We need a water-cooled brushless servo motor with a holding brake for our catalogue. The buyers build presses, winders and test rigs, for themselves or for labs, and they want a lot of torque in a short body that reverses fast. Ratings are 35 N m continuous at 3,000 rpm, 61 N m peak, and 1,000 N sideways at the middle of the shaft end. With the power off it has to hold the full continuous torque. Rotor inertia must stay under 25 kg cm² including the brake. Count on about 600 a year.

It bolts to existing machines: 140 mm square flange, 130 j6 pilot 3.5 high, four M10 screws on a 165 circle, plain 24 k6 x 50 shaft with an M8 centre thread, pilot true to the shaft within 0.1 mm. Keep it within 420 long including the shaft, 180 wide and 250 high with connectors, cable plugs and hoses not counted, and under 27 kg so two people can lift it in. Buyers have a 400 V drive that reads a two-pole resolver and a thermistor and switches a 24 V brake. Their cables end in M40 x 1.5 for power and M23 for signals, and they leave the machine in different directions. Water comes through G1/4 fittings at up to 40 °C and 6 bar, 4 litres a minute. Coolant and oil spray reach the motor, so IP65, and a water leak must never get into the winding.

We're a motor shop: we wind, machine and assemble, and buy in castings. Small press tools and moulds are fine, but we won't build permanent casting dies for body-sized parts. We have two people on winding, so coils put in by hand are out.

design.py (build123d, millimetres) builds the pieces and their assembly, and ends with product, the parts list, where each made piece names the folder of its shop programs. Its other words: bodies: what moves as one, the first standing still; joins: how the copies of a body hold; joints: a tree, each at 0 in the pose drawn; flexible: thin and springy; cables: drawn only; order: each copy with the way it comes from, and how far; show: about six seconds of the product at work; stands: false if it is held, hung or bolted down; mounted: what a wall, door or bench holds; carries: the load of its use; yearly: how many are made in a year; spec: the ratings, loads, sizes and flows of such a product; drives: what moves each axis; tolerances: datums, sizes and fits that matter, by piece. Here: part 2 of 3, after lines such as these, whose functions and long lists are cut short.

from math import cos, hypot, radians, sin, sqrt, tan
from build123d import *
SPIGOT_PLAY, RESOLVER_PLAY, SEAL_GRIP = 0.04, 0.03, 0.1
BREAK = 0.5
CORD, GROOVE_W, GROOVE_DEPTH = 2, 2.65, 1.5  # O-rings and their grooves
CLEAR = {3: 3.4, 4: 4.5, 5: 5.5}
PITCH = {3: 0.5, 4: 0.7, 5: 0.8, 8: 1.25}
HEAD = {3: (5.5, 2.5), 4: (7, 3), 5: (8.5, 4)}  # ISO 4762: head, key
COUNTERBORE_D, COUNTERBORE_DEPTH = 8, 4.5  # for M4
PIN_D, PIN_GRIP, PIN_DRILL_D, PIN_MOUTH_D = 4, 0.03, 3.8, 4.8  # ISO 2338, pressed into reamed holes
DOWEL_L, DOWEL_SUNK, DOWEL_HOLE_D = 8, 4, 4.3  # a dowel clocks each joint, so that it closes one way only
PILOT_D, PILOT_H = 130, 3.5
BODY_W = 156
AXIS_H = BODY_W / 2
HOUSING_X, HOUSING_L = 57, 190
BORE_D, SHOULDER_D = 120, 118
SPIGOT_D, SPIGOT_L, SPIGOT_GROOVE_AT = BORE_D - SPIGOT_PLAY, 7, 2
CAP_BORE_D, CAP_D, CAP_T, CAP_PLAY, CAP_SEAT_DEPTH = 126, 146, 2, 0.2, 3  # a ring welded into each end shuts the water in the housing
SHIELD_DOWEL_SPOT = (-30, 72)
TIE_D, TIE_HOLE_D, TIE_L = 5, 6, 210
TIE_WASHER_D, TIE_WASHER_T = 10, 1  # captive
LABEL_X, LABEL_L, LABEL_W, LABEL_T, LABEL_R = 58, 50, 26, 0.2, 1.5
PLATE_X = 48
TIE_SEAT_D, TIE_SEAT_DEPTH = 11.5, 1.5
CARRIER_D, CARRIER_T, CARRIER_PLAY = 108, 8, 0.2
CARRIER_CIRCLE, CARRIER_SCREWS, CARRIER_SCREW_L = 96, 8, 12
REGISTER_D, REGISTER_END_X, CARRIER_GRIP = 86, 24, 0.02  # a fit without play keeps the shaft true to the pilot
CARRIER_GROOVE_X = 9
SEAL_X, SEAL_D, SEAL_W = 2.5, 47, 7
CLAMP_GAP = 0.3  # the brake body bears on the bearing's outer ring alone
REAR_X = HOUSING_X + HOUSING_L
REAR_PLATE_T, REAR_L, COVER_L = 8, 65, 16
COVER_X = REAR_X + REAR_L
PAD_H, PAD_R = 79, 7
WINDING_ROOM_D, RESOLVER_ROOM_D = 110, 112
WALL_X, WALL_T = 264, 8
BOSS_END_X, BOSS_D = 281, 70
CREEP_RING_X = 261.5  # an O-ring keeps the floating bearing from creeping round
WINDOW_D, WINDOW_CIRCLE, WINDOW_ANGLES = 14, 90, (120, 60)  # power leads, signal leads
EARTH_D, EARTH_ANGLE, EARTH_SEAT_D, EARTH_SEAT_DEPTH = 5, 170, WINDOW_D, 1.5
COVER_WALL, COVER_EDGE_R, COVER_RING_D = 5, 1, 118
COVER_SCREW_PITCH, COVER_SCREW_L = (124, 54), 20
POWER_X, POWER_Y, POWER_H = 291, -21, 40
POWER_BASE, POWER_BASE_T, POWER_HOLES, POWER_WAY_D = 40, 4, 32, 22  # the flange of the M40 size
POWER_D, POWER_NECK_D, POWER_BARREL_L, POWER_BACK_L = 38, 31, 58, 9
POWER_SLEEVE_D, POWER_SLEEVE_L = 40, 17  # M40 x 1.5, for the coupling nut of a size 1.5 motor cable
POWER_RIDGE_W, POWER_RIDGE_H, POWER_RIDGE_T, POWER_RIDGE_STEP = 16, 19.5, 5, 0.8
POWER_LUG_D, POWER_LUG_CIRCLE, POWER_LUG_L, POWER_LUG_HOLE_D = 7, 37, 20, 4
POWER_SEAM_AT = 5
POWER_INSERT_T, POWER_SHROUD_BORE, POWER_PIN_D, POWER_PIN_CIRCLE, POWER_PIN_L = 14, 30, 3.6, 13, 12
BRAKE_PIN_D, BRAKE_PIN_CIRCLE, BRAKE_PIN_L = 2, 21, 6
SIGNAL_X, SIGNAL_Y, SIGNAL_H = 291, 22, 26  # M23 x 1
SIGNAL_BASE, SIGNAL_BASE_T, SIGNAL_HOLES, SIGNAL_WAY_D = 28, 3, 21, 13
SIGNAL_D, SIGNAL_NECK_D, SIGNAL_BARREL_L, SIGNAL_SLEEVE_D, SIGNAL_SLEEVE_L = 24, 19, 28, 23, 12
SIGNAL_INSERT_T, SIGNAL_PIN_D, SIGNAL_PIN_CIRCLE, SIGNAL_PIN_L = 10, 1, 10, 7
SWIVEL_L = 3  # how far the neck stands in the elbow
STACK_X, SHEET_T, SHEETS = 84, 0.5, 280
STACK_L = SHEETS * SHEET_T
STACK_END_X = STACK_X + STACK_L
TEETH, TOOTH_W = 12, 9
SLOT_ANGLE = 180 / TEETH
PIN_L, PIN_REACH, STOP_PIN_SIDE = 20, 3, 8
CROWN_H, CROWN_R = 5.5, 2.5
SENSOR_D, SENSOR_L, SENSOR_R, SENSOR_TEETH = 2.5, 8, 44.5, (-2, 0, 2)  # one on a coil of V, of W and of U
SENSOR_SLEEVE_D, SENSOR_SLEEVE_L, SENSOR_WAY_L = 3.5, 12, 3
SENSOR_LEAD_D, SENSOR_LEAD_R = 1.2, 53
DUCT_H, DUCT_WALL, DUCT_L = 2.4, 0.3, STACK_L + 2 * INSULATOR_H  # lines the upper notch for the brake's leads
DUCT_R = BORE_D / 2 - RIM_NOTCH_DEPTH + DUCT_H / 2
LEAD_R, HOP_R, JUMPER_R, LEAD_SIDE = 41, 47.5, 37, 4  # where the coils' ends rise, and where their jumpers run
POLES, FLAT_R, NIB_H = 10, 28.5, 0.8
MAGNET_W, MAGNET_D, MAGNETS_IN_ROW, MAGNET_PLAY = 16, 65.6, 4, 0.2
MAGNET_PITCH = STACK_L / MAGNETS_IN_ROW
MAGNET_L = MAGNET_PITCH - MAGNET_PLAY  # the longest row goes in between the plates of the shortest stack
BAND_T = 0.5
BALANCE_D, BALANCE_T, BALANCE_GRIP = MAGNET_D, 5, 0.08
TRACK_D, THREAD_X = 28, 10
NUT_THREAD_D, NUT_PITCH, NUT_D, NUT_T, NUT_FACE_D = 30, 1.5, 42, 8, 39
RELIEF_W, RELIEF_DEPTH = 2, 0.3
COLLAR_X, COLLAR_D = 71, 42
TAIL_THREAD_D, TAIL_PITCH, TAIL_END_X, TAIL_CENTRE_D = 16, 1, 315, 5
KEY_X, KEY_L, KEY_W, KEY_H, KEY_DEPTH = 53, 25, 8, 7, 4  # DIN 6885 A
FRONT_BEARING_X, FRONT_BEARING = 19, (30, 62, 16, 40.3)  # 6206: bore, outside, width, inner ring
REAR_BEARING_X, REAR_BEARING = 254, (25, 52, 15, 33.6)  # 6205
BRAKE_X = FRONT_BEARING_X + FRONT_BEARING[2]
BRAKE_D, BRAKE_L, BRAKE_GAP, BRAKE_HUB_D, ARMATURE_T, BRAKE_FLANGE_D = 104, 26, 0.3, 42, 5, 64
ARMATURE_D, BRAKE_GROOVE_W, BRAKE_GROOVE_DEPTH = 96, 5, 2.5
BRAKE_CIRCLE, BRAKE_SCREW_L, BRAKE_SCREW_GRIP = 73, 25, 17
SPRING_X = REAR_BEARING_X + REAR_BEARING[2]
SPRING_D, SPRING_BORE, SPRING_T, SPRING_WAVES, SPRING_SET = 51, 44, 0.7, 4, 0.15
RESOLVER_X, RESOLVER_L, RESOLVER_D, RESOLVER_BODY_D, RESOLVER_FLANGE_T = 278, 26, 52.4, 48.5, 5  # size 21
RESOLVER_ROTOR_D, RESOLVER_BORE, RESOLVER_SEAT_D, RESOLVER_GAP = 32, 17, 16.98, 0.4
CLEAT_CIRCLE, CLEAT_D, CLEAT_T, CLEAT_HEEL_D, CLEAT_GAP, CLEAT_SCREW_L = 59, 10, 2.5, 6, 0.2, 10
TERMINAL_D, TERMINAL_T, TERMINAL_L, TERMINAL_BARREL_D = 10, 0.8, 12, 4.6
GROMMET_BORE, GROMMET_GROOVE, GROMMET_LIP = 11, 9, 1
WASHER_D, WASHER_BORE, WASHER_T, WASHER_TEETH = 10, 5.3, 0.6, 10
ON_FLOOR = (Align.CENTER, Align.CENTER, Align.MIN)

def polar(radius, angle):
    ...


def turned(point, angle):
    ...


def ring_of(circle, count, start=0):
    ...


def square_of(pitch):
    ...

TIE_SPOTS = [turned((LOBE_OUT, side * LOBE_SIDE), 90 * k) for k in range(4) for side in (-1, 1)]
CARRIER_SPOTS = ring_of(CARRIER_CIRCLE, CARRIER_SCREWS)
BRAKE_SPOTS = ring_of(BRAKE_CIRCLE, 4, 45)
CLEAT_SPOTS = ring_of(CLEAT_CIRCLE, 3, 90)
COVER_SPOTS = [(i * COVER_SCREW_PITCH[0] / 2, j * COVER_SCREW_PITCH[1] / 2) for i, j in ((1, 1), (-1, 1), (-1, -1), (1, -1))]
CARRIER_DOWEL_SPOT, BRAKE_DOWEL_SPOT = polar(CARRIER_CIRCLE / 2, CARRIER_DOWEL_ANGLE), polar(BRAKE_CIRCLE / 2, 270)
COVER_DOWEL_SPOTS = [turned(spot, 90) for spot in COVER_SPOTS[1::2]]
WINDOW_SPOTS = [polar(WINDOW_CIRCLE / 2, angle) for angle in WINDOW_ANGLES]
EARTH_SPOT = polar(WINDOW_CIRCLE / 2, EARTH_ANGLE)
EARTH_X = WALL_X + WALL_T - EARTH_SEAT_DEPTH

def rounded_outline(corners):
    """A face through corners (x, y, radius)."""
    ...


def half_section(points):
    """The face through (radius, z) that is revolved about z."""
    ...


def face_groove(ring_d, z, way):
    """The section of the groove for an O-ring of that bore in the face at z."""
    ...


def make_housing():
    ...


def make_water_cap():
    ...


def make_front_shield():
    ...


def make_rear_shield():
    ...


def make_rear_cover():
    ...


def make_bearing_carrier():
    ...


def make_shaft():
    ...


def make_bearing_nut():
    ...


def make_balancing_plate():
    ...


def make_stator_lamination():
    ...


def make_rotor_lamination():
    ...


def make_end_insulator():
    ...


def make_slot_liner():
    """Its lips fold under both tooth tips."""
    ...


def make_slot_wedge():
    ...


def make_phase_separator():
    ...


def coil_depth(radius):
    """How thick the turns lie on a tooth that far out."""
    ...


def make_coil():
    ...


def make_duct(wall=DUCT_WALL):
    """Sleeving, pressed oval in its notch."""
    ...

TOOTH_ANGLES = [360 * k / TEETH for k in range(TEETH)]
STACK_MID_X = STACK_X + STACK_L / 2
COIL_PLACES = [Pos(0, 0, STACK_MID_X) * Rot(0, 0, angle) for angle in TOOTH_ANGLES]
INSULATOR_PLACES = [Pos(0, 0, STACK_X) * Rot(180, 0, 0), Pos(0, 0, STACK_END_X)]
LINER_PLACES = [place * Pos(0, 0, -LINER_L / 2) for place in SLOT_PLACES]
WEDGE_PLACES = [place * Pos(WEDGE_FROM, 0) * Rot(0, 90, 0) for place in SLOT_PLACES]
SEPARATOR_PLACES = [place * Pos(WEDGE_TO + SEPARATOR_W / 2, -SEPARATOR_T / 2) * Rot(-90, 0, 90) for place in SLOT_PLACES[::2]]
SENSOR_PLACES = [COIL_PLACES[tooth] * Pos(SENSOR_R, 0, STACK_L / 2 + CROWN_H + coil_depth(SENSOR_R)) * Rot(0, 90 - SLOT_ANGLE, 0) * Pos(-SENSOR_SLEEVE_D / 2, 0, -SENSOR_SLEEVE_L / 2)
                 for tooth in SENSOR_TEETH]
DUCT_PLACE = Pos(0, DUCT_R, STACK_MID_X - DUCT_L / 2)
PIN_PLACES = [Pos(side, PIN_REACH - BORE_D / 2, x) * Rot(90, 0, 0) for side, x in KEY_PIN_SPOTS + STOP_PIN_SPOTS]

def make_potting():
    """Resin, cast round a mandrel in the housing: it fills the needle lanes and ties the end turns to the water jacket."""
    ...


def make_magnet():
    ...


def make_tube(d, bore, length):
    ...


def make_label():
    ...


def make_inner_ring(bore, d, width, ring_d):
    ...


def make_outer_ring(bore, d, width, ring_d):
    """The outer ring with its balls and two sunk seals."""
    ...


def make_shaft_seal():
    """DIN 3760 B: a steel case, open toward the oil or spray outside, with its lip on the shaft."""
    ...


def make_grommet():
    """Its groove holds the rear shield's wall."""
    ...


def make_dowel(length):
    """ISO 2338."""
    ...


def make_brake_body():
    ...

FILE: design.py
def make_brake_armature():
    bore, hub, face, length = FRONT_BEARING[0] / 2 + 0.02, BRAKE_HUB_D / 2, BRAKE_L + BRAKE_GAP, COLLAR_X - BRAKE_X
    with BuildPart() as armature:
        revolve(half_section([(bore, 0), (NUT_FACE_D / 2, 0), (hub, hub - NUT_FACE_D / 2), (hub, face), (ARMATURE_D / 2, face), (ARMATURE_D / 2, face + ARMATURE_T),
                              (BRAKE_FLANGE_D / 2, face + ARMATURE_T), (BRAKE_FLANGE_D / 2, length), (bore, length)]), Axis.Z)
        Box(KEY_W + 0.04, FRONT_BEARING[0] / 2 - KEY_DEPTH + KEY_H + 0.3, length, align=(Align.CENTER, Align.MIN, Align.MIN), mode=Mode.SUBTRACT)
    return armature.part


def make_key():
    with BuildPart() as key:
        with BuildSketch():
            SlotOverall(KEY_L, KEY_W)
        extrude(amount=KEY_H)
    return key.part


def make_wave_spring():
    """Its crests stand SPRING_SET into the bearing and the shield; free, it is 4 high."""
    swing = (WALL_X + WALL_T - SPRING_X + 2 * SPRING_SET - SPRING_T) / 2
    with BuildPart() as spring:
        for start in range(0, 360, 360 // SPRING_WAVES):
            angles = [start + 360 / SPRING_WAVES * k / 12 for k in range(13)]
            rims = [Edge.make_spline([Vector(*polar(d / 2, a), swing * (1 - cos(radians(SPRING_WAVES * a))) - SPRING_SET) for a in angles],
                                     tangents=[Vector(*polar(1, a + 90)) for a in (angles[0], angles[-1])]) for d in (SPRING_BORE, SPRING_D)]
            add(Solid.extrude(Face.make_surface_from_curves(*rims), (0, 0, SPRING_T)))
    return spring.part


def make_resolver_stator():
    bore, flange, body = RESOLVER_ROTOR_D / 2 + RESOLVER_GAP, (RESOLVER_D - RESOLVER_PLAY) / 2, RESOLVER_BODY_D / 2
    with BuildPart() as stator:
        revolve(half_section([(bore, 0), (flange, 0), (flange, RESOLVER_FLANGE_T), (body, RESOLVER_FLANGE_T), (body, RESOLVER_L), (bore, RESOLVER_L)]), Axis.Z)
    return stator.part


def make_cleat():
    heel = RESOLVER_X + RESOLVER_FLANGE_T - BOSS_END_X - CLEAT_GAP
    with BuildPart() as cleat:
        Cylinder(CLEAT_D / 2, CLEAT_T, align=ON_FLOOR)
        with BuildSketch():
            Circle(CLEAT_HEEL_D / 2)
        extrude(amount=-heel)
        Hole(CLEAR[3] / 2)
    return cleat.part


def make_earth_terminal():
    """DIN 46234 ring terminal, its barrel bent up."""
    with BuildPart() as terminal:
        Cylinder(TERMINAL_D / 2, TERMINAL_T, align=ON_FLOOR)
        Hole(CLEAR[EARTH_D] / 2)
        with Locations((TERMINAL_D / 2 - 1, 0)):
            Box(1 + TERMINAL_T + BREAK, TERMINAL_BARREL_D - 1, TERMINAL_T, align=(Align.MIN, Align.CENTER, Align.MIN))
        with Locations((TERMINAL_D / 2 + BREAK, 0)):
            Box(TERMINAL_T, TERMINAL_BARREL_D - 1, TERMINAL_L, align=(Align.MIN, Align.CENTER, Align.MIN))
        with Locations((TERMINAL_D / 2 + BREAK + TERMINAL_BARREL_D / 2, 0, TERMINAL_L / 2)):
            Cylinder(TERMINAL_BARREL_D / 2, TERMINAL_L / 2, align=ON_FLOOR)
    return terminal.part


def make_lock_washer():
    """DIN 6798 A, as pressed flat."""
    with BuildPart() as washer:
        with BuildSketch():
            Circle(WASHER_D / 2)
            Circle(WASHER_BORE / 2, mode=Mode.SUBTRACT)
            with PolarLocations(WASHER_D / 2, WASHER_TEETH):
                Rectangle(2, WASHER_T, mode=Mode.SUBTRACT)
        extrude(amount=WASHER_T)
    return washer.part


def make_swivel_flange(base, base_t, pitch, screw, way_d, neck_d, height):
    """The square foot of a receptacle, with the neck that its elbow turns on."""
    way, neck = way_d / 2, neck_d / 2
    with BuildPart() as foot:
        with BuildSketch():
            RectangleRounded(base, base, (base - pitch) / 2)
            Circle(way, mode=Mode.SUBTRACT)
            with Locations(*square_of(pitch)):
                Circle(CLEAR[screw] / 2, mode=Mode.SUBTRACT)
        extrude(amount=base_t)
        collar = 2.5 * base_t
        revolve(Plane.XZ * rounded_outline([(way, base_t, 0), (neck + 1.5, base_t, 0), (neck + 1.5, collar, 1), (neck, collar, 0), (neck, height, 0), (way + 2, height, 0),
                                            (way + 2, height + SWIVEL_L, 0), (way, height + SWIVEL_L, 0)]), Axis.Z)
        revolve(face_groove(way_d + CORD, 0, 1), Axis.Z, mode=Mode.SUBTRACT)
    return foot.part


def under_elbow(height, d):
    return height - d / 2 - 1


def elbow(way_d, height, d, barrel_l, insert_t):
    """A receptacle's angled shell with its insert, measured from the pad; the mouth looks toward -x."""
    mouth, r, under = Plane.YZ.offset(-barrel_l), d / 2 + 0.2, under_elbow(height, d)
    with BuildPart() as shell:
        revolve(Plane.XZ * rounded_outline([(0, under, 0), (r, under, 0.8), (r, height + r, d / 6), (0, height + r, 0)]), Axis.Z)
        with BuildSketch(mouth):
            with Locations((0, height)):
                Circle(d / 2)
        extrude(amount=barrel_l)
        # The way for the leads, up to the back of the insert
        Cylinder(way_d / 2, height, align=ON_FLOOR, mode=Mode.SUBTRACT)
        Cylinder(way_d / 2 + 2, under + SWIVEL_L, align=ON_FLOOR, mode=Mode.SUBTRACT)
        with BuildSketch(mouth.offset(insert_t)):
            with Locations((0, height)):
                Circle(d * 0.35)
        extrude(amount=barrel_l - insert_t + way_d / 3, mode=Mode.SUBTRACT)
    return shell.part


def sleeve_bore(d):
    return d - 3


def make_power_connector():
    lugs, top = [(y, POWER_H + z) for y, z in ring_of(POWER_LUG_CIRCLE, 4, 45)], Plane.XY.offset(POWER_H + POWER_RIDGE_H)
    back, r = POWER_D / 2 - 3, POWER_D / 2
    with BuildPart() as shell:
        add(elbow(POWER_WAY_D, POWER_H, POWER_D, POWER_BARREL_L, POWER_INSERT_T))
        # The barrel's flanks run on past the neck
        with BuildSketch(Plane.YZ):
            with Locations((0, POWER_H)):
                Circle(r)
                Rectangle(POWER_WAY_D + 4, POWER_D, mode=Mode.SUBTRACT)
        extrude(amount=POWER_BACK_L)
        # A seam behind the mouth
        with BuildSketch(Plane.YZ.offset(POWER_SEAM_AT - POWER_BARREL_L)):
            with Locations((0, POWER_H)):
                Circle(r + 1)
                Circle(r - BREAK, mode=Mode.SUBTRACT)
        extrude(amount=BREAK, mode=Mode.SUBTRACT)
        # The flat ridge on top, stepped up over the elbow
        for start, rise in ((1 - POWER_BARREL_L, 0), (-POWER_LUG_L, POWER_RIDGE_STEP)):
            with BuildSketch(top.offset(rise)):
                with Locations((start, 0)):
                    RectangleRounded(back - start, POWER_RIDGE_W, 1, align=(Align.MIN, Align.CENTER))
            extrude(amount=-POWER_RIDGE_T - rise)
        # The lugs of the shell's own screws, with their sunk heads
        for spots, length in ((lugs[:2], POWER_LUG_L + POWER_BACK_L + 2), (lugs[2:], POWER_LUG_D)):
            with BuildSketch(Plane.YZ.offset(-POWER_LUG_L)):
                with Locations(*spots):
                    Circle(POWER_LUG_D / 2)
            extrude(amount=length)
        with BuildSketch(Plane.YZ.offset(-POWER_LUG_L)):
            with Locations(*[(y, POWER_H + z) for y, z in ring_of(POWER_LUG_CIRCLE + 2, 4, 45)]):
                Circle(POWER_LUG_HOLE_D / 2)
        extrude(amount=2, mode=Mode.SUBTRACT)
        # The insert's shroud lines the threaded mouth
        with BuildSketch(Plane.YZ.offset(-POWER_BARREL_L)):
            with Locations((0, POWER_H)):
                Circle(sleeve_bore(POWER_SLEEVE_D) / 2)
                Circle(POWER_SHROUD_BORE / 2, mode=Mode.SUBTRACT)
        extrude(amount=-POWER_SLEEVE_L)
    return shell.part


def make_signal_connector():
    with BuildPart() as shell:
        add(elbow(SIGNAL_WAY_D, SIGNAL_H, SIGNAL_D, SIGNAL_BARREL_L, SIGNAL_INSERT_T))
        with BuildSketch(Plane.YZ.offset(-SIGNAL_BARREL_L)):
            with Locations(*[(y, SIGNAL_H + z) for y, z in ring_of(SIGNAL_PIN_CIRCLE, 8)]):
                Circle(SIGNAL_PIN_D / 2)
        extrude(amount=-SIGNAL_PIN_L)
    return shell.part


def make_sleeve(d, length):
    """A receptacle's threaded mouth, from z = 0 forward, with a groove behind the thread."""
    r, bore = d / 2, sleeve_bore(d) / 2
    with BuildPart() as sleeve:
        revolve(half_section([(bore, 0), (r, 0), (r, 1.5), (r - 1, 1.5), (r - 1, 3), (r, 3.5), (r, length - 1), (r - 1, length), (bore, length)]), Axis.Z)
    return sleeve.part


def make_pin(d, length):
    with BuildPart() as pin:
        Cylinder(d / 2, length, align=ON_FLOOR)
        fillet(pin.edges().sort_by(Axis.Z)[-1], 0.4 * d)
    return pin.part


def make_screw(d, length):
    """ISO 4762."""
    head, key = HEAD[d]
    with BuildPart() as screw:
        revolve(half_section([(0, -length), (0.38 * d, -length), (d / 2, 0.12 * d - length), (d / 2, 0), (head / 2, 0), (head / 2, 0.9 * d), (head / 2 - 0.08 * d, d), (0, d)]), Axis.Z)
        with BuildSketch(Plane.XY.offset(d)):
            RegularPolygon(key / 2, 6, major_radius=False)
        extrude(amount=-0.55 * d, mode=Mode.SUBTRACT)
    return screw.part


def make_tie_bolt():
    with BuildPart() as bolt:
        add(make_screw(TIE_D, TIE_L))
        with BuildSketch():
            Circle(TIE_WASHER_D / 2)
        extrude(amount=-TIE_WASHER_T)
    return bolt.part


def make_tail_nut(flats=24, height=8):
    """ISO 4035 M16 x 1."""
    with BuildPart() as nut:
        with BuildSketch():
            RegularPolygon(flats / 2, 6, major_radius=False)
        extrude(amount=height)
        revolve(half_section([(TAIL_THREAD_D / 2, 0), (flats / 2, 0), (flats / 2 + 2, 1.5), (flats / 2 + 2, height - 1.5), (flats / 2, height), (TAIL_THREAD_D / 2, height)]), Axis.Z, mode=Mode.INTERSECT)
    return nut.part


def make_o_ring(bore):
    with BuildPart() as ring:
        Torus((bore + CORD) / 2, CORD / 2)
    return ring.part


def at(x, spot=(0, 0), turn=0):
    """A place at station x, with the piece's z rearward."""
    return Location(Plane((x, spot[0], AXIS_H + spot[1]), x_dir=(0, 1, 0), z_dir=(1, 0, 0))) * Rot(0, 0, turn)


def forward(x, spot=(0, 0)):
    """The same, with the piece's z toward the shaft end."""
    return at(x, spot) * Rot(180, 0, 0)


def on_pad(x, y, z=0):
    return Location((x, y, AXIS_H + PAD_H + z))


POWER_MOUTH_X, POWER_UP = POWER_X - POWER_BARREL_L, PAD_H + POWER_H
SIGNAL_MOUTH_X, SIGNAL_UP = SIGNAL_X - SIGNAL_BARREL_L, PAD_H + SIGNAL_H
POWER_PINS = [(POWER_Y + y, POWER_UP + z) for y, z in ring_of(POWER_PIN_CIRCLE, 4)]  # U, V, W, earth
BRAKE_PINS = [(POWER_Y + y, POWER_UP + z) for y, z in ring_of(BRAKE_PIN_CIRCLE, 4, 45)[1:3]]
SUNK = GROOVE_DEPTH / 2  # an O-ring's middle under its face
SPIGOT_RING_D = BORE_D - GROOVE_DEPTH - CORD
CARRIER_RING_D = REGISTER_D - GROOVE_DEPTH - CORD
CREEP_RING_D = REAR_BEARING[1] + GROOVE_DEPTH - CORD
DOWEL_PLACES = [forward(CARRIER_T - PILOT_H + DOWEL_SUNK, CARRIER_DOWEL_SPOT), at(BRAKE_X - CLAMP_GAP - DOWEL_SUNK, BRAKE_DOWEL_SPOT), at(HOUSING_X - DOWEL_SUNK, SHIELD_DOWEL_SPOT),
                forward(REAR_X + DOWEL_SUNK, SHIELD_DOWEL_SPOT), *[at(COVER_X - DOWEL_SUNK, spot) for spot in COVER_DOWEL_SPOTS]]

if __name__ == "__main__":
    stator_lamination, rotor_lamination, end_insulator = make_stator_lamination(), make_rotor_lamination(), make_end_insulator()
    slot_liner, slot_wedge, coil, magnet = make_slot_liner(), make_slot_wedge(), make_coil(), make_magnet()
    phase_separator, balancing_plate, cleat = make_phase_separator(), make_balancing_plate(), make_cleat()
    stator_pin, dowel, grommet = make_dowel(PIN_L), make_dowel(DOWEL_L), make_grommet()
    sensor, sensor_sleeve = make_pin(SENSOR_D, SENSOR_L), make_tube(SENSOR_SLEEVE_D, SENSOR_D, SENSOR_SLEEVE_L)
    water_cap, spigot_ring = make_water_cap(), make_o_ring(SPIGOT_RING_D)
    power_pin, brake_pin = make_pin(POWER_PIN_D, POWER_PIN_L), make_pin(BRAKE_PIN_D, BRAKE_PIN_L)
    tie_bolt, brake_screw, cover_screw = make_tie_bolt(), make_screw(4, BRAKE_SCREW_L), make_screw(4, COVER_SCREW_L)
    screw_m4, screw_m3 = make_screw(4, CARRIER_SCREW_L), make_screw(3, CLEAT_SCREW_L)
    power_flange = make_swivel_flange(POWER_BASE, POWER_BASE_T, POWER_HOLES, 4, POWER_WAY_D, POWER_NECK_D, under_elbow(POWER_H, POWER_D))
    signal_flange = make_swivel_flange(SIGNAL_BASE, SIGNAL_BASE_T, SIGNAL_HOLES, 3, SIGNAL_WAY_D, SIGNAL_NECK_D, under_elbow(SIGNAL_H, SIGNAL_D))
    assembly = Compound(children=[
        at(HOUSING_X) * make_housing(),  # Housing-1
        *[place * water_cap for place in (forward(HOUSING_X + CAP_SEAT_DEPTH), at(REAR_X - CAP_SEAT_DEPTH))],  # Water cap
        at(0) * make_front_shield(),  # Front shield-1
        at(REAR_X) * make_rear_shield(),  # Rear shield-1
        at(COVER_X) * make_rear_cover(),  # Rear cover-1
        at(0) * make_bearing_carrier(),  # Bearing carrier-1
        Location((LABEL_X + LABEL_L / 2, 0, BODY_W)) * make_label(),  # Label-1
        *[at(STACK_X + k * SHEET_T) * stator_lamination for k in range(SHEETS)],  # Stator lamination
        *[at(0) * place * end_insulator for place in INSULATOR_PLACES],  # End insulator
        *[at(0) * place * slot_liner for place in LINER_PLACES],  # Slot liner
        *[at(0) * place * slot_wedge for place in WEDGE_PLACES],  # Slot wedge
        *[at(0) * place * phase_separator for place in SEPARATOR_PLACES],  # Phase separator
        *[at(0) * place * stator_pin for place in PIN_PLACES],  # Stator pin
        *[at(0) * place * coil for place in COIL_PLACES],  # Stator coil
        *[at(0) * place * Pos(0, 0, (SENSOR_SLEEVE_L - SENSOR_L) / 2) * sensor for place in SENSOR_PLACES],  # Temperature sensor
        *[at(0) * place * sensor_sleeve for place in SENSOR_PLACES],  # Sensor sleeve
        at(0) * DUCT_PLACE * make_duct(),  # Brake lead duct-1
        at(0) * make_potting(),  # Stator potting-1
        *[place * dowel for place in DOWEL_PLACES],  # Dowel
        at(0) * make_shaft(),  # Shaft-1
        *[at(STACK_X + k * SHEET_T) * rotor_lamination for k in range(SHEETS)],  # Rotor lamination
        *[at(x) * balancing_plate for x in (STACK_X - BALANCE_T, STACK_END_X)],  # Balancing plate
        *[at(STACK_X + MAGNET_PLAY / 2 + j * MAGNET_PITCH, turn=360 * k / POLES) * magnet for j in range(MAGNETS_IN_ROW) for k in range(POLES)],  # Rotor magnet
        at(STACK_X - BALANCE_T) * make_tube(MAGNET_D + 2 * BAND_T, MAGNET_D, STACK_L + 2 * BALANCE_T),  # Rotor band-1
        at(FRONT_BEARING_X) * make_inner_ring(*FRONT_BEARING),  # Front bearing inner ring-1
        at(FRONT_BEARING_X) * make_outer_ring(*FRONT_BEARING),  # Front bearing outer ring-1
        at(REAR_BEARING_X) * make_inner_ring(*REAR_BEARING),  # Rear bearing inner ring-1
        at(REAR_BEARING_X) * make_outer_ring(*REAR_BEARING),  # Rear bearing outer ring-1
        at(FRONT_BEARING_X - NUT_T) * make_bearing_nut(),  # Bearing nut, thread lock-1
        at(SEAL_X) * make_shaft_seal(),  # Shaft seal-1
        at(SPRING_X) * make_wave_spring(),  # Wave spring-1
        at(BRAKE_X) * make_brake_body(),  # Brake body-1
        at(BRAKE_X) * make_brake_armature(),  # Brake armature-1
        Location((KEY_X, 0, AXIS_H + FRONT_BEARING[0] / 2 - KEY_DEPTH)) * make_key(),  # Brake key-1
        at(RESOLVER_X) * make_resolver_stator(),  # Resolver stator-1
        at(RESOLVER_X) * make_tube(RESOLVER_ROTOR_D, RESOLVER_BORE, RESOLVER_L),  # Resolver rotor-1
        at(RESOLVER_X + RESOLVER_L) * make_tail_nut(),  # Resolver nut, thread lock-1
        *[at(RESOLVER_X + RESOLVER_FLANGE_T, spot) * cleat for spot in CLEAT_SPOTS],  # Resolver cleat
        on_pad(POWER_X, POWER_Y) * power_flange,  # Power connector flange-1
        on_pad(POWER_X, POWER_Y) * make_power_connector(),  # Power connector-1
        forward(POWER_MOUTH_X, (POWER_Y, POWER_UP)) * make_sleeve(POWER_SLEEVE_D, POWER_SLEEVE_L),  # Power connector sleeve-1
        *[forward(POWER_MOUTH_X, spot) * power_pin for spot in POWER_PINS],  # Power contact
        *[forward(POWER_MOUTH_X, spot) * brake_pin for spot in BRAKE_PINS],  # Brake contact
        on_pad(SIGNAL_X, SIGNAL_Y) * signal_flange,  # Signal connector flange-1
        on_pad(SIGNAL_X, SIGNAL_Y) * make_signal_connector(),  # Signal connector-1
        forward(SIGNAL_MOUTH_X, (SIGNAL_Y, SIGNAL_UP)) * make_sleeve(SIGNAL_SLEEVE_D, SIGNAL_SLEEVE_L),  # Signal connector sleeve-1
        *[at(WALL_X + WALL_T / 2, spot) * grommet for spot in WINDOW_SPOTS],  # Grommet
        at(EARTH_X, EARTH_SPOT, EARTH_ANGLE - 90) * make_earth_terminal(),  # Earth terminal-1
        at(EARTH_X + TERMINAL_T, EARTH_SPOT) * make_lock_washer(),  # Earth washer-1
        at(EARTH_X + TERMINAL_T + WASHER_T, EARTH_SPOT) * make_screw(EARTH_D, 8),  # Earth screw-1
        *[forward(PLATE_X + TIE_SEAT_DEPTH - TIE_WASHER_T, spot) * tie_bolt for spot in TIE_SPOTS],  # Tie bolt
        *[forward(COUNTERBORE_DEPTH - PILOT_H, spot) * screw_m4 for spot in CARRIER_SPOTS],  # Carrier screw, thread lock
        *[at(BRAKE_X + BRAKE_SCREW_GRIP, spot) * brake_screw for spot in BRAKE_SPOTS],  # Brake screw, thread lock
        *[at(RESOLVER_X + RESOLVER_FLANGE_T + CLEAT_T, spot) * screw_m3 for spot in CLEAT_SPOTS],  # Cleat screw, thread lock
        *[at(COVER_X + COVER_L - COUNTERBORE_DEPTH, spot) * cover_screw for spot in COVER_SPOTS],  # Cover screw, thread lock
        *[on_pad(POWER_X + i, POWER_Y + j, POWER_BASE_T) * screw_m4 for i, j in square_of(POWER_HOLES)],  # Power connector screw, thread lock
        *[on_pad(SIGNAL_X + i, SIGNAL_Y + j, SIGNAL_BASE_T) * screw_m3 for i, j in square_of(SIGNAL_HOLES)],  # Signal connector screw, thread lock
        *[at(x) * spigot_ring for x in (HOUSING_X + SPIGOT_GROOVE_AT + GROOVE_W / 2, REAR_X - SPIGOT_GROOVE_AT - GROOVE_W / 2)],  # Spigot O-ring
        at(CARRIER_GROOVE_X + GROOVE_W / 2) * make_o_ring(CARRIER_RING_D),  # Carrier O-ring-1
        at(CREEP_RING_X) * make_o_ring(CREEP_RING_D),  # Bearing O-ring-1
        at(COVER_X + SUNK) * make_o_ring(COVER_RING_D),  # Cover O-ring-1
        on_pad(POWER_X, POWER_Y, SUNK) * make_o_ring(POWER_WAY_D + CORD),  # Power connector O-ring-1
        on_pad(SIGNAL_X, SIGNAL_Y, SUNK) * make_o_ring(SIGNAL_WAY_D + CORD),  # Signal connector O-ring-1
    ])


def copies(name, count):
    return [f"{name}-{k + 1}" for k in range(count)]


def one_by_one(names, way, travel):
    return [{"put": [name], "from": way, "travel": travel} for name in names]


def wound(names, how="wound"):
    return [{"put": [name], "in_place": how} for name in names]


FRONT, REAR, ABOVE, BELOW = [-1, 0, 0], [1, 0, 0], [0, 0, 1], [0, 0, -1]
STATOR_SHEETS, ROTOR_SHEETS = copies("Stator lamination", SHEETS), copies("Rotor lamination", SHEETS)
COILS, LINERS, WEDGES = copies("Stator coil", TEETH), copies("Slot liner", TEETH), copies("Slot wedge", TEETH)
SEPARATORS, PLATES, PINS = copies("Phase separator", TEETH // 2), copies("Balancing plate", 2), copies("Stator pin", len(PIN_PLACES))
SENSORS, SLEEVES = copies("Temperature sensor", len(SENSOR_TEETH)), copies("Sensor sleeve", len(SENSOR_TEETH))
CAPS, DOWELS = copies("Water cap", 2), copies("Dowel", len(DOWEL_PLACES))
MAGNETS = copies("Rotor magnet", POLES * MAGNETS_IN_ROW)
POWER_PARTS = ["Power connector-1", "Power connector sleeve-1", *copies("Power contact", 4), *copies("Brake contact", 2)]
SIGNAL_PARTS = ["Signal connector-1", "Signal connector sleeve-1"]
# Teeth count from 0 on the far side, over the top. Followed from lead to star and seen from the bore,
# the coils on teeth 1, 4, 5, 8, 9 and 12 (0) run clockwise, the others the other way.
COIL_PAIRS = [(1, 2), (3, 4), (5, 6), (7, 8), (9, 10), (11, 12)]
COIL_LINKS = [(2, -4), (4, 10), (5, 11)]  # from each phase's lead across to its other pair, which runs in parallel
STAR_LINKS = [(1, 3), (6, 3), (7, 9), (12, 9)]  # each half of the winding has its own star point
BLACK = "#2c2c2e paint"
POWER_RECEPTACLE = "angled rotatable power receptacle M40 x 1.5, 6-pole, 630 V 50 A"
SIGNAL_RECEPTACLE = "angled rotatable signal receptacle M23, 8-pole, 160 V 7 A"
BRAKE = "permanent-magnet holding brake 36 N m, 24 V 24 W, 104 x 40"
RESOLVER = "brushless resolver size 21, 2-pole, 7 V 10 kHz"


def way_point(x, spot, heading):
    return ["frame", [x, spot[0], AXIS_H + spot[1]], list(heading)]


def lead(d, colour, *points):
    return {"d": d, "finish": f"{colour} plastic", "through": list(points)}


def coil_end(tooth, radius, side, heading):
    """Where a coil's wire leaves its rear end turn."""
    return way_point(STACK_END_X + CROWN_H + coil_depth(radius), turned((radius, side), TOOTH_ANGLES[tooth % TEETH]), heading)


def jumper(first, last, radius, run_radius, x, end_side=LEAD_SIDE):
    """From one coil to another, round the shaft at station x."""
    way, a, b = 1 if last > first else -1, 2 * SLOT_ANGLE * first, 2 * SLOT_ANGLE * last
    count = round(abs(last - first))
    angles = [a + way * SLOT_ANGLE + (b - a - 2 * way * SLOT_ANGLE) * k / max(count - 1, 1) for k in range(count)]
    run = [way_point(x, polar(run_radius, angle), (0, *polar(way, angle + 90))) for angle in angles]
    return lead(2.3, "#c9bf8a", coil_end(first, radius, -way * LEAD_SIDE, REAR), *run, coil_end(last, radius, way * end_side, FRONT))


def through_window(window, i, j):
    spot = (WINDOW_SPOTS[window][0] + i, WINDOW_SPOTS[window][1] + j)
    return [way_point(x, spot, REAR) for x in (WALL_X - 2.5, WALL_X + WALL_T + 2.5)]


def up_to(pin, x, y, up, back, bend):
    """Up a connector's neck, and round its elbow to the back of that pin."""
    i, j = 0.75 * (pin[0] - y), 0.75 * (pin[1] - up)
    return [way_point(x + j, (y + i, RESOLVER_ROOM_D / 2), ABOVE), way_point(x + j, (y + i, pin[1] - bend), ABOVE),
            way_point(x + j - bend, (y + i, pin[1]), FRONT), way_point(back, pin, FRONT)]


def to_power(pin):
    return up_to(pin, POWER_X, POWER_Y, POWER_UP, POWER_MOUTH_X + POWER_INSERT_T, 12)


def to_signal(k):
    y, z = ring_of(SIGNAL_PIN_CIRCLE, 8)[k]
    return up_to((SIGNAL_Y + y, SIGNAL_UP + z), SIGNAL_X, SIGNAL_Y, SIGNAL_UP, SIGNAL_MOUTH_X + SIGNAL_INSERT_T, 6)


def brake_lead(side, pin, colour):
    """From its groove in the brake's body, over the armature, through the duct and down under the rear spigot."""
    y, groove, under = 0.85 * side, BRAKE_D / 2 - 1, WINDING_ROOM_D / 2 - 2.4
    run = [(BRAKE_X + BRAKE_L / 2, groove), (BRAKE_X + BRAKE_L - 1, groove), (STACK_MID_X - DUCT_L / 2, DUCT_R), (STACK_MID_X, DUCT_R), (STACK_MID_X + DUCT_L / 2, DUCT_R), (REAR_X - 3, under)]
    return lead(1.5, colour, *[way_point(x, (y, z), REAR) for x, z in run], *through_window(0, 1.2 * side, 4), *to_power(pin))


def resolver_lead(k, colour):
    angle = WINDOW_ANGLES[1] + 4 * (k % 3 - 1)
    return lead(1, colour, way_point(SIGNAL_X + 2 - 3 * (k // 3), polar(RESOLVER_BODY_D / 2, angle), (0, *polar(1, angle))), *to_signal((3, 2, 1, 4, 6, 0)[k]))


def from_sensor(tooth, side, way=1):
    """A lead's points from a bead, along its sleeve and up out of the potting; way -1 runs them backward."""
    angle, y, coil_x = TOOTH_ANGLES[tooth], side * SENSOR_LEAD_D / 2, STACK_END_X + CROWN_H + coil_depth(SENSOR_R)
    outward, rearward = polar(way, SLOT_ANGLE)
    sleeve = [turned((length / 2, SENSOR_SLEEVE_D / 2), SLOT_ANGLE) for length in (SENSOR_L, SENSOR_SLEEVE_L)]
    points = [way_point(coil_x + x, turned((SENSOR_R + r, y), angle), (rearward, *polar(outward, angle))) for r, x in sleeve]
    return [*points, way_point(REAR_X - 4.5, turned((SENSOR_LEAD_R, y), angle), (way, 0, 0))][::way]


def round_rim(teeth, x):
    """Points inside the rear spigot, over those teeth."""
    angles = [2 * SLOT_ANGLE * tooth for tooth in teeth]
    return [way_point(x, polar(SENSOR_LEAD_R, angle), (0, *polar(1, angle + 90))) for angle in angles]

def sensor_leads():
    """The three sensors in series, on double-insulated leads."""
    first, last = SENSOR_TEETH[0], SENSOR_TEETH[-1]
    links = [[*from_sensor(a, 1), *round_rim((a + 0.25, a + 1, b - 0.25), REAR_X + 1), *from_sensor(b, -1, -1)] for a, b in zip(SENSOR_TEETH, SENSOR_TEETH[1:])]
    out = [*from_sensor(first, -1), *round_rim([tooth + 0.3 for tooth in range(first, last)], REAR_X + 4), *through_window(1, 1, 0), *to_signal(7)]
    back = [*from_sensor(last, 1), *through_window(1, -1, 0), *to_signal(5)]
    return [lead(SENSOR_LEAD_D, "blue", *points) for points in (*links, out, back)]


BARREL_SPOT = turned((WINDOW_CIRCLE / 2, -(TERMINAL_D + TERMINAL_BARREL_D) / 2 - BREAK), EARTH_ANGLE)


def o_ring(bore):
    return {"bought": f"ORING {bore:g}x{CORD}", "material": "rubber FKM"}


product = {
    "name": "Liquid-cooled brushless servo motor, 140 mm flange",
    "yearly": 600,
    "pieces": {
        "Housing": {"folder": "housing", "material": "aluminium 6063-T6", "finish": BLACK},
        "Water cap": {"folder": "water_cap", "material": "aluminium 5052-H32", "finish": "aluminium"},
        "Front shield": {"folder": "front_shield", "material": "aluminium A356", "finish": BLACK},
        "Rear shield": {"folder": "rear_shield", "material": "aluminium A356", "finish": BLACK},
        "Rear cover": {"folder": "rear_cover", "material": "aluminium A356", "finish": BLACK},
        "Bearing carrier": {"folder": "bearing_carrier", "material": "steel C45", "finish": "zinc steel"},
        "Label": {"folder": "label", "material": "PET", "finish": "white plastic"},
        "Stator lamination": {"folder": "stator_lamination", "material": "electrical steel M400-50A", "finish": "steel"},
        "End insulator": {"folder": "end_insulator", "material": "PPS-GF40", "finish": "#d8cfa8 plastic"},
        "Slot liner": {"folder": "slot_liner", "material": "PPSU", "finish": "#e8e0c0 plastic", "flexible": True},
        "Slot wedge": {"folder": "slot_wedge", "material": "PPSU", "finish": "#e8e0c0 plastic"},
        "Phase separator": {"folder": "phase_separator", "material": "PPSU", "finish": "#e8e0c0 plastic"},
        "Shaft": {"folder": "shaft", "material": "steel C45", "finish": "steel",
                  "threads": [{"male": True, "d": NUT_THREAD_D, "pitch": NUT_PITCH, "from": [0, 0, THREAD_X], "to": [0, 0, FRONT_BEARING_X + BREAK - RELIEF_W]}]},
        "Rotor lamination": {"folder": "rotor_lamination", "material": "electrical steel M400-50A", "finish": "steel"},
        "Balancing plate": {"folder": "balancing_plate", "material": "aluminium 6061-T6", "finish": "aluminium"},
        "Bearing nut, thread lock": {"folder": "bearing_nut", "material": "steel C45", "finish": "blackened steel",
                                     "threads": [{"male": False, "d": NUT_THREAD_D, "pitch": NUT_PITCH, "from": [0, 0, 0], "to": [0, 0, NUT_T]}]},
        "Stator coil": {"bought": "enamelled copper winding wire 1.25 mm, class H, 40 turns", "material": "copper", "finish": "copper", "grams": 150},
        "Temperature sensor": {"bought": "PTC thermistor 130 C, one bead of a triple set DIN 44082, 7.5 V, double-insulated leads", "finish": "blue plastic", "grams": 0.15},
        # With the bead's own coat and the wire's enamel, the sleeve parts the sensor's circuit safely from the winding (IEC 61800-5-1)
        "Sensor sleeve": {"bought": "varnished glass sleeving 2.5 x 0.5, class H, 4 kV", "material": "glass fibre", "finish": "#b5452f plastic", "grams": 0.1},
        "Brake lead duct": {"bought": "varnished glass sleeving 3 x 0.3, class H, 4 kV", "material": "glass fibre", "finish": "#b5452f plastic", "grams": 0.8},
        "Stator potting": {"bought": "filled epoxy potting resin, class H, 1 W/mK", "material": "epoxy resin", "finish": "#3a3530 plastic", "grams": 390},
        "Rotor magnet": {"bought": f"NdFeB loaf magnet N42SH (150 C) {MAGNET_L:g} x 16 x 4.3", "material": "neodymium", "finish": "nickel", "grams": 16.6},
        "Rotor band": {"bought": "glass banding tape, resin impregnated, 0.25 x 20", "material": "glass fibre", "finish": "#c9bf8a plastic", "grams": 28},
        "Front bearing inner ring": {"bought": "ball bearing 6206-2RS C3, 30 x 62 x 16", "material": "steel", "finish": "steel", "grams": 60},
        "Front bearing outer ring": {"bought": "ball bearing 6206-2RS C3, 30 x 62 x 16", "material": "steel", "finish": "steel", "grams": 140},
        "Rear bearing inner ring": {"bought": "ball bearing 6205-2RS C3, 25 x 52 x 15", "material": "steel", "finish": "steel", "grams": 40},
        "Rear bearing outer ring": {"bought": "ball bearing 6205-2RS C3, 25 x 52 x 15", "material": "steel", "finish": "steel", "grams": 90},
        "Shaft seal": {"bought": "radial shaft seal DIN 3760 B 28 x 47 x 7, FKM", "material": "rubber FKM", "finish": "steel", "grams": 14},
        "Wave spring": {"bought": f"wave spring for a 52 mm bearing, 51 x 44 x {SPRING_T}, {SPRING_WAVES} waves, free height 4, 250 N", "material": "spring steel", "finish": "blackened steel", "flexible": True, "grams": 2.9},
        "Brake body": {"bought": BRAKE, "material": "steel", "finish": "zinc steel", "grams": 1200},
        "Brake armature": {"bought": BRAKE, "material": "steel", "finish": "steel", "grams": 430},
        "Brake key": {"bought": "parallel key DIN 6885 A 8 x 7 x 25", "material": "steel", "finish": "steel", "grams": 10},
        "Resolver stator": {"bought": RESOLVER, "material": "steel", "finish": "steel", "grams": 180},
        "Resolver rotor": {"bought": RESOLVER, "material": "steel", "finish": "copper", "grams": 90},
        "Resolver nut, thread lock": {"bought": "ISO4035 M16x1"},
        "Resolver cleat": {"bought": "servo mount cleat 10 x 4.5 for M3", "material": "stainless steel", "finish": "stainless steel", "grams": 1.6},
        "Power connector flange": {"bought": POWER_RECEPTACLE, "material": "zinc", "finish": BLACK, "grams": 75},
        "Power connector": {"bought": POWER_RECEPTACLE, "material": "zinc", "finish": BLACK, "grams": 210},
        "Power connector sleeve": {"bought": POWER_RECEPTACLE, "material": "brass", "finish": "nickel", "grams": 22},
        "Power contact": {"bought": POWER_RECEPTACLE, "material": "brass", "finish": "silver", "grams": 1},
        "Brake contact": {"bought": POWER_RECEPTACLE, "material": "brass", "finish": "silver", "grams": 0.15},
        "Signal connector flange": {"bought": SIGNAL_RECEPTACLE, "material": "zinc", "finish": BLACK, "grams": 25},
        "Signal connector": {"bought": SIGNAL_RECEPTACLE, "material": "zinc", "finish": BLACK, "grams": 55},
        "Signal connector sleeve": {"bought": SIGNAL_RECEPTACLE, "material": "brass", "finish": "nickel", "grams": 10},
        "Stator pin": {"bought": f"ISO2338 {PIN_D}x{PIN_L}"},
        "Dowel": {"bought": f"ISO2338 {PIN_D}x{DOWEL_L}"},
        "Grommet": {"bought": f"cable grommet for a {WINDOW_D} mm hole, bore {GROMMET_BORE}, groove {GROMMET_GROOVE}", "material": "silicone", "finish": "black rubber", "grams": 1},
        "Earth terminal": {"bought": "ring terminal DIN 46234 5-2.5", "material": "copper", "finish": "tin", "grams": 1},
        "Earth washer": {"bought": "toothed lock washer DIN 6798 A 5.3", "material": "spring steel", "finish": "zinc steel", "grams": 0.25},
        "Earth screw": {"bought": f"ISO4762 M{EARTH_D}x8"},
        "Tie bolt": {"bought": f"socket head tie bolt M{TIE_D} x {TIE_L}, class 8.8, captive washer, thread lock", "material": "steel", "finish": "blackened steel", "grams": 35,
                     "threads": [{"male": True, "d": TIE_D, "pitch": PITCH[TIE_D], "from": [0, 0, 22 - TIE_L], "to": [0, 0, -TIE_L]}]},
        "Carrier screw, thread lock": {"bought": f"ISO4762 M4x{CARRIER_SCREW_L}", "finish": "zinc steel"},
        "Brake screw, thread lock": {"bought": f"ISO4762 M4x{BRAKE_SCREW_L}"},
        "Cleat screw, thread lock": {"bought": f"ISO4762 M3x{CLEAT_SCREW_L}"},
        "Cover screw, thread lock": {"bought": f"ISO4762 M4x{COVER_SCREW_L}", "finish": "blackened steel"},
        "Power connector screw, thread lock": {"bought": f"ISO4762 M4x{CARRIER_SCREW_L}", "finish": "blackened steel"},
        "Signal connector screw, thread lock": {"bought": f"ISO4762 M3x{CLEAT_SCREW_L}", "finish": "blackened steel"},
        "Spigot O-ring": o_ring(SPIGOT_RING_D),
        "Carrier O-ring": o_ring(CARRIER_RING_D),
        "Bearing O-ring": o_ring(CREEP_RING_D),
        "Cover O-ring": o_ring(COVER_RING_D),
        "Power connector O-ring": o_ring(POWER_WAY_D + CORD),
        "Signal connector O-ring": o_ring(SIGNAL_WAY_D + CORD),
    },
    "bodies": {
        "frame": ["Housing-1"],
        "rotor": ["Shaft-1", *ROTOR_SHEETS, *PLATES, *MAGNETS, "Rotor band-1", "Front bearing inner ring-1", "Rear bearing inner ring-1",
                  "Bearing nut, thread lock-1", "Brake armature-1", "Brake key-1", "Resolver rotor-1", "Resolver nut, thread lock-1"],
    },
    "joins": [
        *[[cap, "Housing-1", "weld"] for cap in CAPS],  # by laser with 4047 filler wire, round both rims
        *[[a, b, "glue"] for sheets in (STATOR_SHEETS, ROTOR_SHEETS) for a, b in zip(sheets, sheets[1:])],  # by the strip's own bonding varnish
        *[[sheet, "Housing-1", "press"] for sheet in STATOR_SHEETS],  # shrunk in
        *[[pin, "Housing-1", "press"] for pin in PINS],
        *[[dowel, seat, "press"] for dowel, seat in zip(DOWELS, ("Front shield-1", "Bearing carrier-1", "Front shield-1", *3 * ["Rear shield-1"]))],
        *[[coil, "End insulator-2", "tie"] for coil in COILS],
        *[[piece, "Stator potting-1", "glue"] for piece in ("Housing-1", *copies("End insulator", 2), *COILS, *LINERS, *WEDGES, *SEPARATORS, *SLEEVES, "Brake lead duct-1")],
        *[[sensor, sleeve, "glue"] for sensor, sleeve in zip(SENSORS, SLEEVES)],  # the resin fills the sleeve's ends
        *[[piece, "Shaft-1", "press"] for piece in ROTOR_SHEETS + PLATES],  # shrunk on
        *[[magnet, ROTOR_SHEETS[(k // POLES * 2 + 1) * SHEETS // MAGNETS_IN_ROW // 2], "glue"] for k, magnet in enumerate(MAGNETS)],
        *[["Rotor band-1", piece, "glue"] for piece in (MAGNETS[0], *PLATES)],
        ["Front bearing inner ring-1", "Shaft-1", "press"], ["Rear bearing inner ring-1", "Shaft-1", "press"],
        ["Bearing carrier-1", "Front shield-1", "press"], ["Shaft seal-1", "Bearing carrier-1", "press"],
        ["Bearing O-ring-1", "Rear bearing outer ring-1", "press"],  # it grips against turning, and lets the ring slide as the shaft grows
        ["Label-1", "Housing-1", "glue"],
    ],
    "joints": [{"name": "shaft", "type": "hinge", "on": "frame", "moves": "rotor", "at": [0, 0, AXIS_H], "axis": [1, 0, 0]}],
    "drives": [{"joint": "shaft", "by": ["Stator coil-1", "Rotor band-1"], "rated": 35, "peak": 61, "speed": 3000 * 6, "brake": True}],
    "carries": [{"on": ["Shaft-1"], "newtons": 1000}],
    # Rails, all from the drive in the cabinet, which also holds the fuses, the stop button and the coolant's flow switch:
    #   U, V, W and earth: 400 V from a 565 V link, 26 A lasting, 49 A peak; power connector, 2.5 mm2 of class H, to the coils in star
    #   brake: 24 V, 1 A, cut by the stop circuit; power connector, 0.5 mm2; it holds 36 N m at rest, the drive does the slowing
    #   resolver: 7 V at 10 kHz, 50 mA, sine and cosine back; signal connector, six leads
    #   triple PTC: 7.5 V at most, to the drive's temperature input; signal connector, two leads
    # Each lead is crimped to a contact that clips into the keyed insert of its receptacle.
    "cables": [
        lead(3.2, "red", coil_end(2, LEAD_R, LEAD_SIDE, REAR), way_point(REAR_X + 1, polar(LEAD_R, 90), (0.1, -1, 0)), *through_window(0, 3.6, 0), *to_power(POWER_PINS[0])),
        lead(3.2, "white", coil_end(4, LEAD_R, -LEAD_SIDE, REAR), *through_window(0, 0, -3.6), *to_power(POWER_PINS[1])),
        lead(3.2, "black", coil_end(5, LEAD_R, -LEAD_SIDE, REAR), *through_window(0, -3.6, 0), *to_power(POWER_PINS[2])),
        lead(3.2, "green", way_point(EARTH_X + TERMINAL_L, BARREL_SPOT, REAR), way_point(EARTH_X + 2 * TERMINAL_L, (BARREL_SPOT[0] + 5, BARREL_SPOT[1] + 11), (0, 0.5, 0.87)),
             *to_power(POWER_PINS[3])),
        *[jumper(a, b, HOP_R, HOP_R, REAR_X + 3) for a, b in COIL_PAIRS],
        *[jumper(a, b, LEAD_R, JUMPER_R, REAR_X + 2.5 * k) for k, (a, b) in enumerate(COIL_LINKS)],
        *[jumper(a, b, LEAD_R, JUMPER_R, REAR_X + 2.5 * len(COIL_LINKS), 0) for a, b in STAR_LINKS],
        brake_lead(1, BRAKE_PINS[0], "red"), brake_lead(-1, BRAKE_PINS[1], "blue"),
        *[resolver_lead(k, colour) for k, colour in enumerate(("red", "black", "yellow", "blue", "white", "orange"))],
        *sensor_leads(),
    ],
    "order": [
        # The caps are welded in before the housing is bored; the jacket is then tested alone, at 9 bar
        {"group": "jacket", "steps": [{"put": ["Housing-1"]}, {"put": CAPS[:1], "from": FRONT, "travel": 10}, {"put": CAPS[1:], "from": REAR, "travel": 10}]},
        {"put": ["@jacket"]},
        {"put": PINS[:2], "from": BELOW, "travel": 25},
        # Both stacks are aligned on a mandrel, pressed to length and bonded at 190 C
        {"group": "stator", "steps": [
            {"put": STATOR_SHEETS[:1]}, *one_by_one(STATOR_SHEETS[1:], REAR, 5),
            {"put": ["End insulator-1"], "from": FRONT, "travel": 15}, {"put": ["End insulator-2"], "from": REAR, "travel": 15},
            {"put": LINERS, "from": REAR, "travel": 160},
            *wound(COILS),
            {"put": SEPARATORS, "from": REAR, "travel": 180},
            {"put": WEDGES, "from": REAR, "travel": 160},
            {"put": ["Brake lead duct-1"], "from": ABOVE, "travel": 10},
            {"put": SLEEVES, "from": REAR, "travel": 10},
            *[{"put": [sensor], "from": [sin(radians(SLOT_ANGLE)), *polar(cos(radians(SLOT_ANGLE)), TOOTH_ANGLES[tooth])], "travel": 15} for sensor, tooth in zip(SENSORS, SENSOR_TEETH)]]},
        # The housing is at 130 C; the stator's lower notch runs down the two pins
        {"put": ["@stator"], "from": REAR, "travel": 180},
        {"put": PINS[2:], "from": BELOW, "travel": 25},
        *wound(["Stator potting-1"], "poured"),  # under vacuum, and cured for 4 hours at 130 C
        {"group": "rotor core", "steps": [{"put": ROTOR_SHEETS[:1]}, *one_by_one(ROTOR_SHEETS[1:], REAR, 5)]},
        {"group": "rotor", "steps": [
            {"put": ["Shaft-1"]},
            *one_by_one([PLATES[0], "@rotor core", PLATES[1]], REAR, 240),
            *[{"put": [magnet], "from": [0, *polar(1, 360 * k / POLES)], "travel": 10} for k, magnet in enumerate(MAGNETS)],
            *wound(["Rotor band-1"]),
            {"put": ["Brake key-1"], "from": ABOVE, "travel": 30},
            {"put": ["Brake armature-1"], "from": FRONT, "travel": 125},
            {"put": ["Rear bearing inner ring-1", "Rear bearing outer ring-1"], "from": REAR, "travel": 65}]},
        {"group": "carrier", "steps": [
            {"put": ["Bearing carrier-1"]},
            {"put": ["Front bearing inner ring-1", "Front bearing outer ring-1"], "from": REAR, "travel": 20},
            {"put": [DOWELS[1]], "from": REAR, "travel": 10},
            {"put": ["Carrier O-ring-1"], "from": REAR, "travel": 35}]},
        {"group": "drive end", "steps": [
            {"put": ["Front shield-1"]},
            {"put": [DOWELS[0]], "from": FRONT, "travel": 15},
            {"put": [DOWELS[2]], "from": REAR, "travel": 15},
            {"put": ["@carrier"], "from": FRONT, "travel": 50},  # the shield is at 80 C, so that the carrier turns freely onto its dowel
            {"put": copies("Carrier screw, thread lock", CARRIER_SCREWS), "from": FRONT, "travel": 20},
            {"put": ["Brake body-1"], "from": REAR, "travel": 40},
            {"put": copies("Brake screw, thread lock", 4), "from": REAR, "travel": 40},
            {"put": ["@rotor"], "from": REAR, "travel": 120},
            {"put": ["Bearing nut, thread lock-1"], "from": FRONT, "travel": 75},
            {"put": ["Shaft seal-1"], "from": FRONT, "travel": 65},
            {"put": ["Spigot O-ring-1"], "from": REAR, "travel": 265}]},
        # The brake's long leads are fed through the duct first, kept taut from behind as the rotor goes in on its guide, and then cut to length
        {"put": ["@drive end"], "from": FRONT, "travel": 265},
        {"group": "rear end", "steps": [
            {"put": ["Rear shield-1"]},
            {"put": [DOWELS[3]], "from": FRONT, "travel": 15},
            {"put": DOWELS[4:], "from": REAR, "travel": 10},
            {"put": copies("Grommet", 2), "from": FRONT, "travel": 40},
            {"put": ["Wave spring-1"], "from": FRONT, "travel": 35},
            {"put": ["Spigot O-ring-2", "Bearing O-ring-1"], "from": FRONT, "travel": 25}]},
        {"put": ["@rear end"], "from": REAR, "travel": 80},
        {"put": copies("Tie bolt", len(TIE_SPOTS)), "from": FRONT, "travel": 275},  # crosswise, to 4.5 N m
        {"put": ["Resolver stator-1", "Resolver rotor-1"], "from": REAR, "travel": 40},
        {"put": ["Resolver nut, thread lock-1"], "from": REAR, "travel": 15},
        {"put": copies("Resolver cleat", 3), "from": REAR, "travel": 40},
        {"put": copies("Cleat screw, thread lock", 3), "from": REAR, "travel": 45},
        {"put": ["Earth terminal-1"], "from": REAR, "travel": 50},
        {"put": ["Earth washer-1"], "from": REAR, "travel": 50},
        {"put": ["Earth screw-1"], "from": REAR, "travel": 55},
        {"put": ["Power connector O-ring-1", "Signal connector O-ring-1"], "from": ABOVE, "travel": 10},
        {"put": ["Power connector flange-1", "Signal connector flange-1"], "from": ABOVE, "travel": 10},
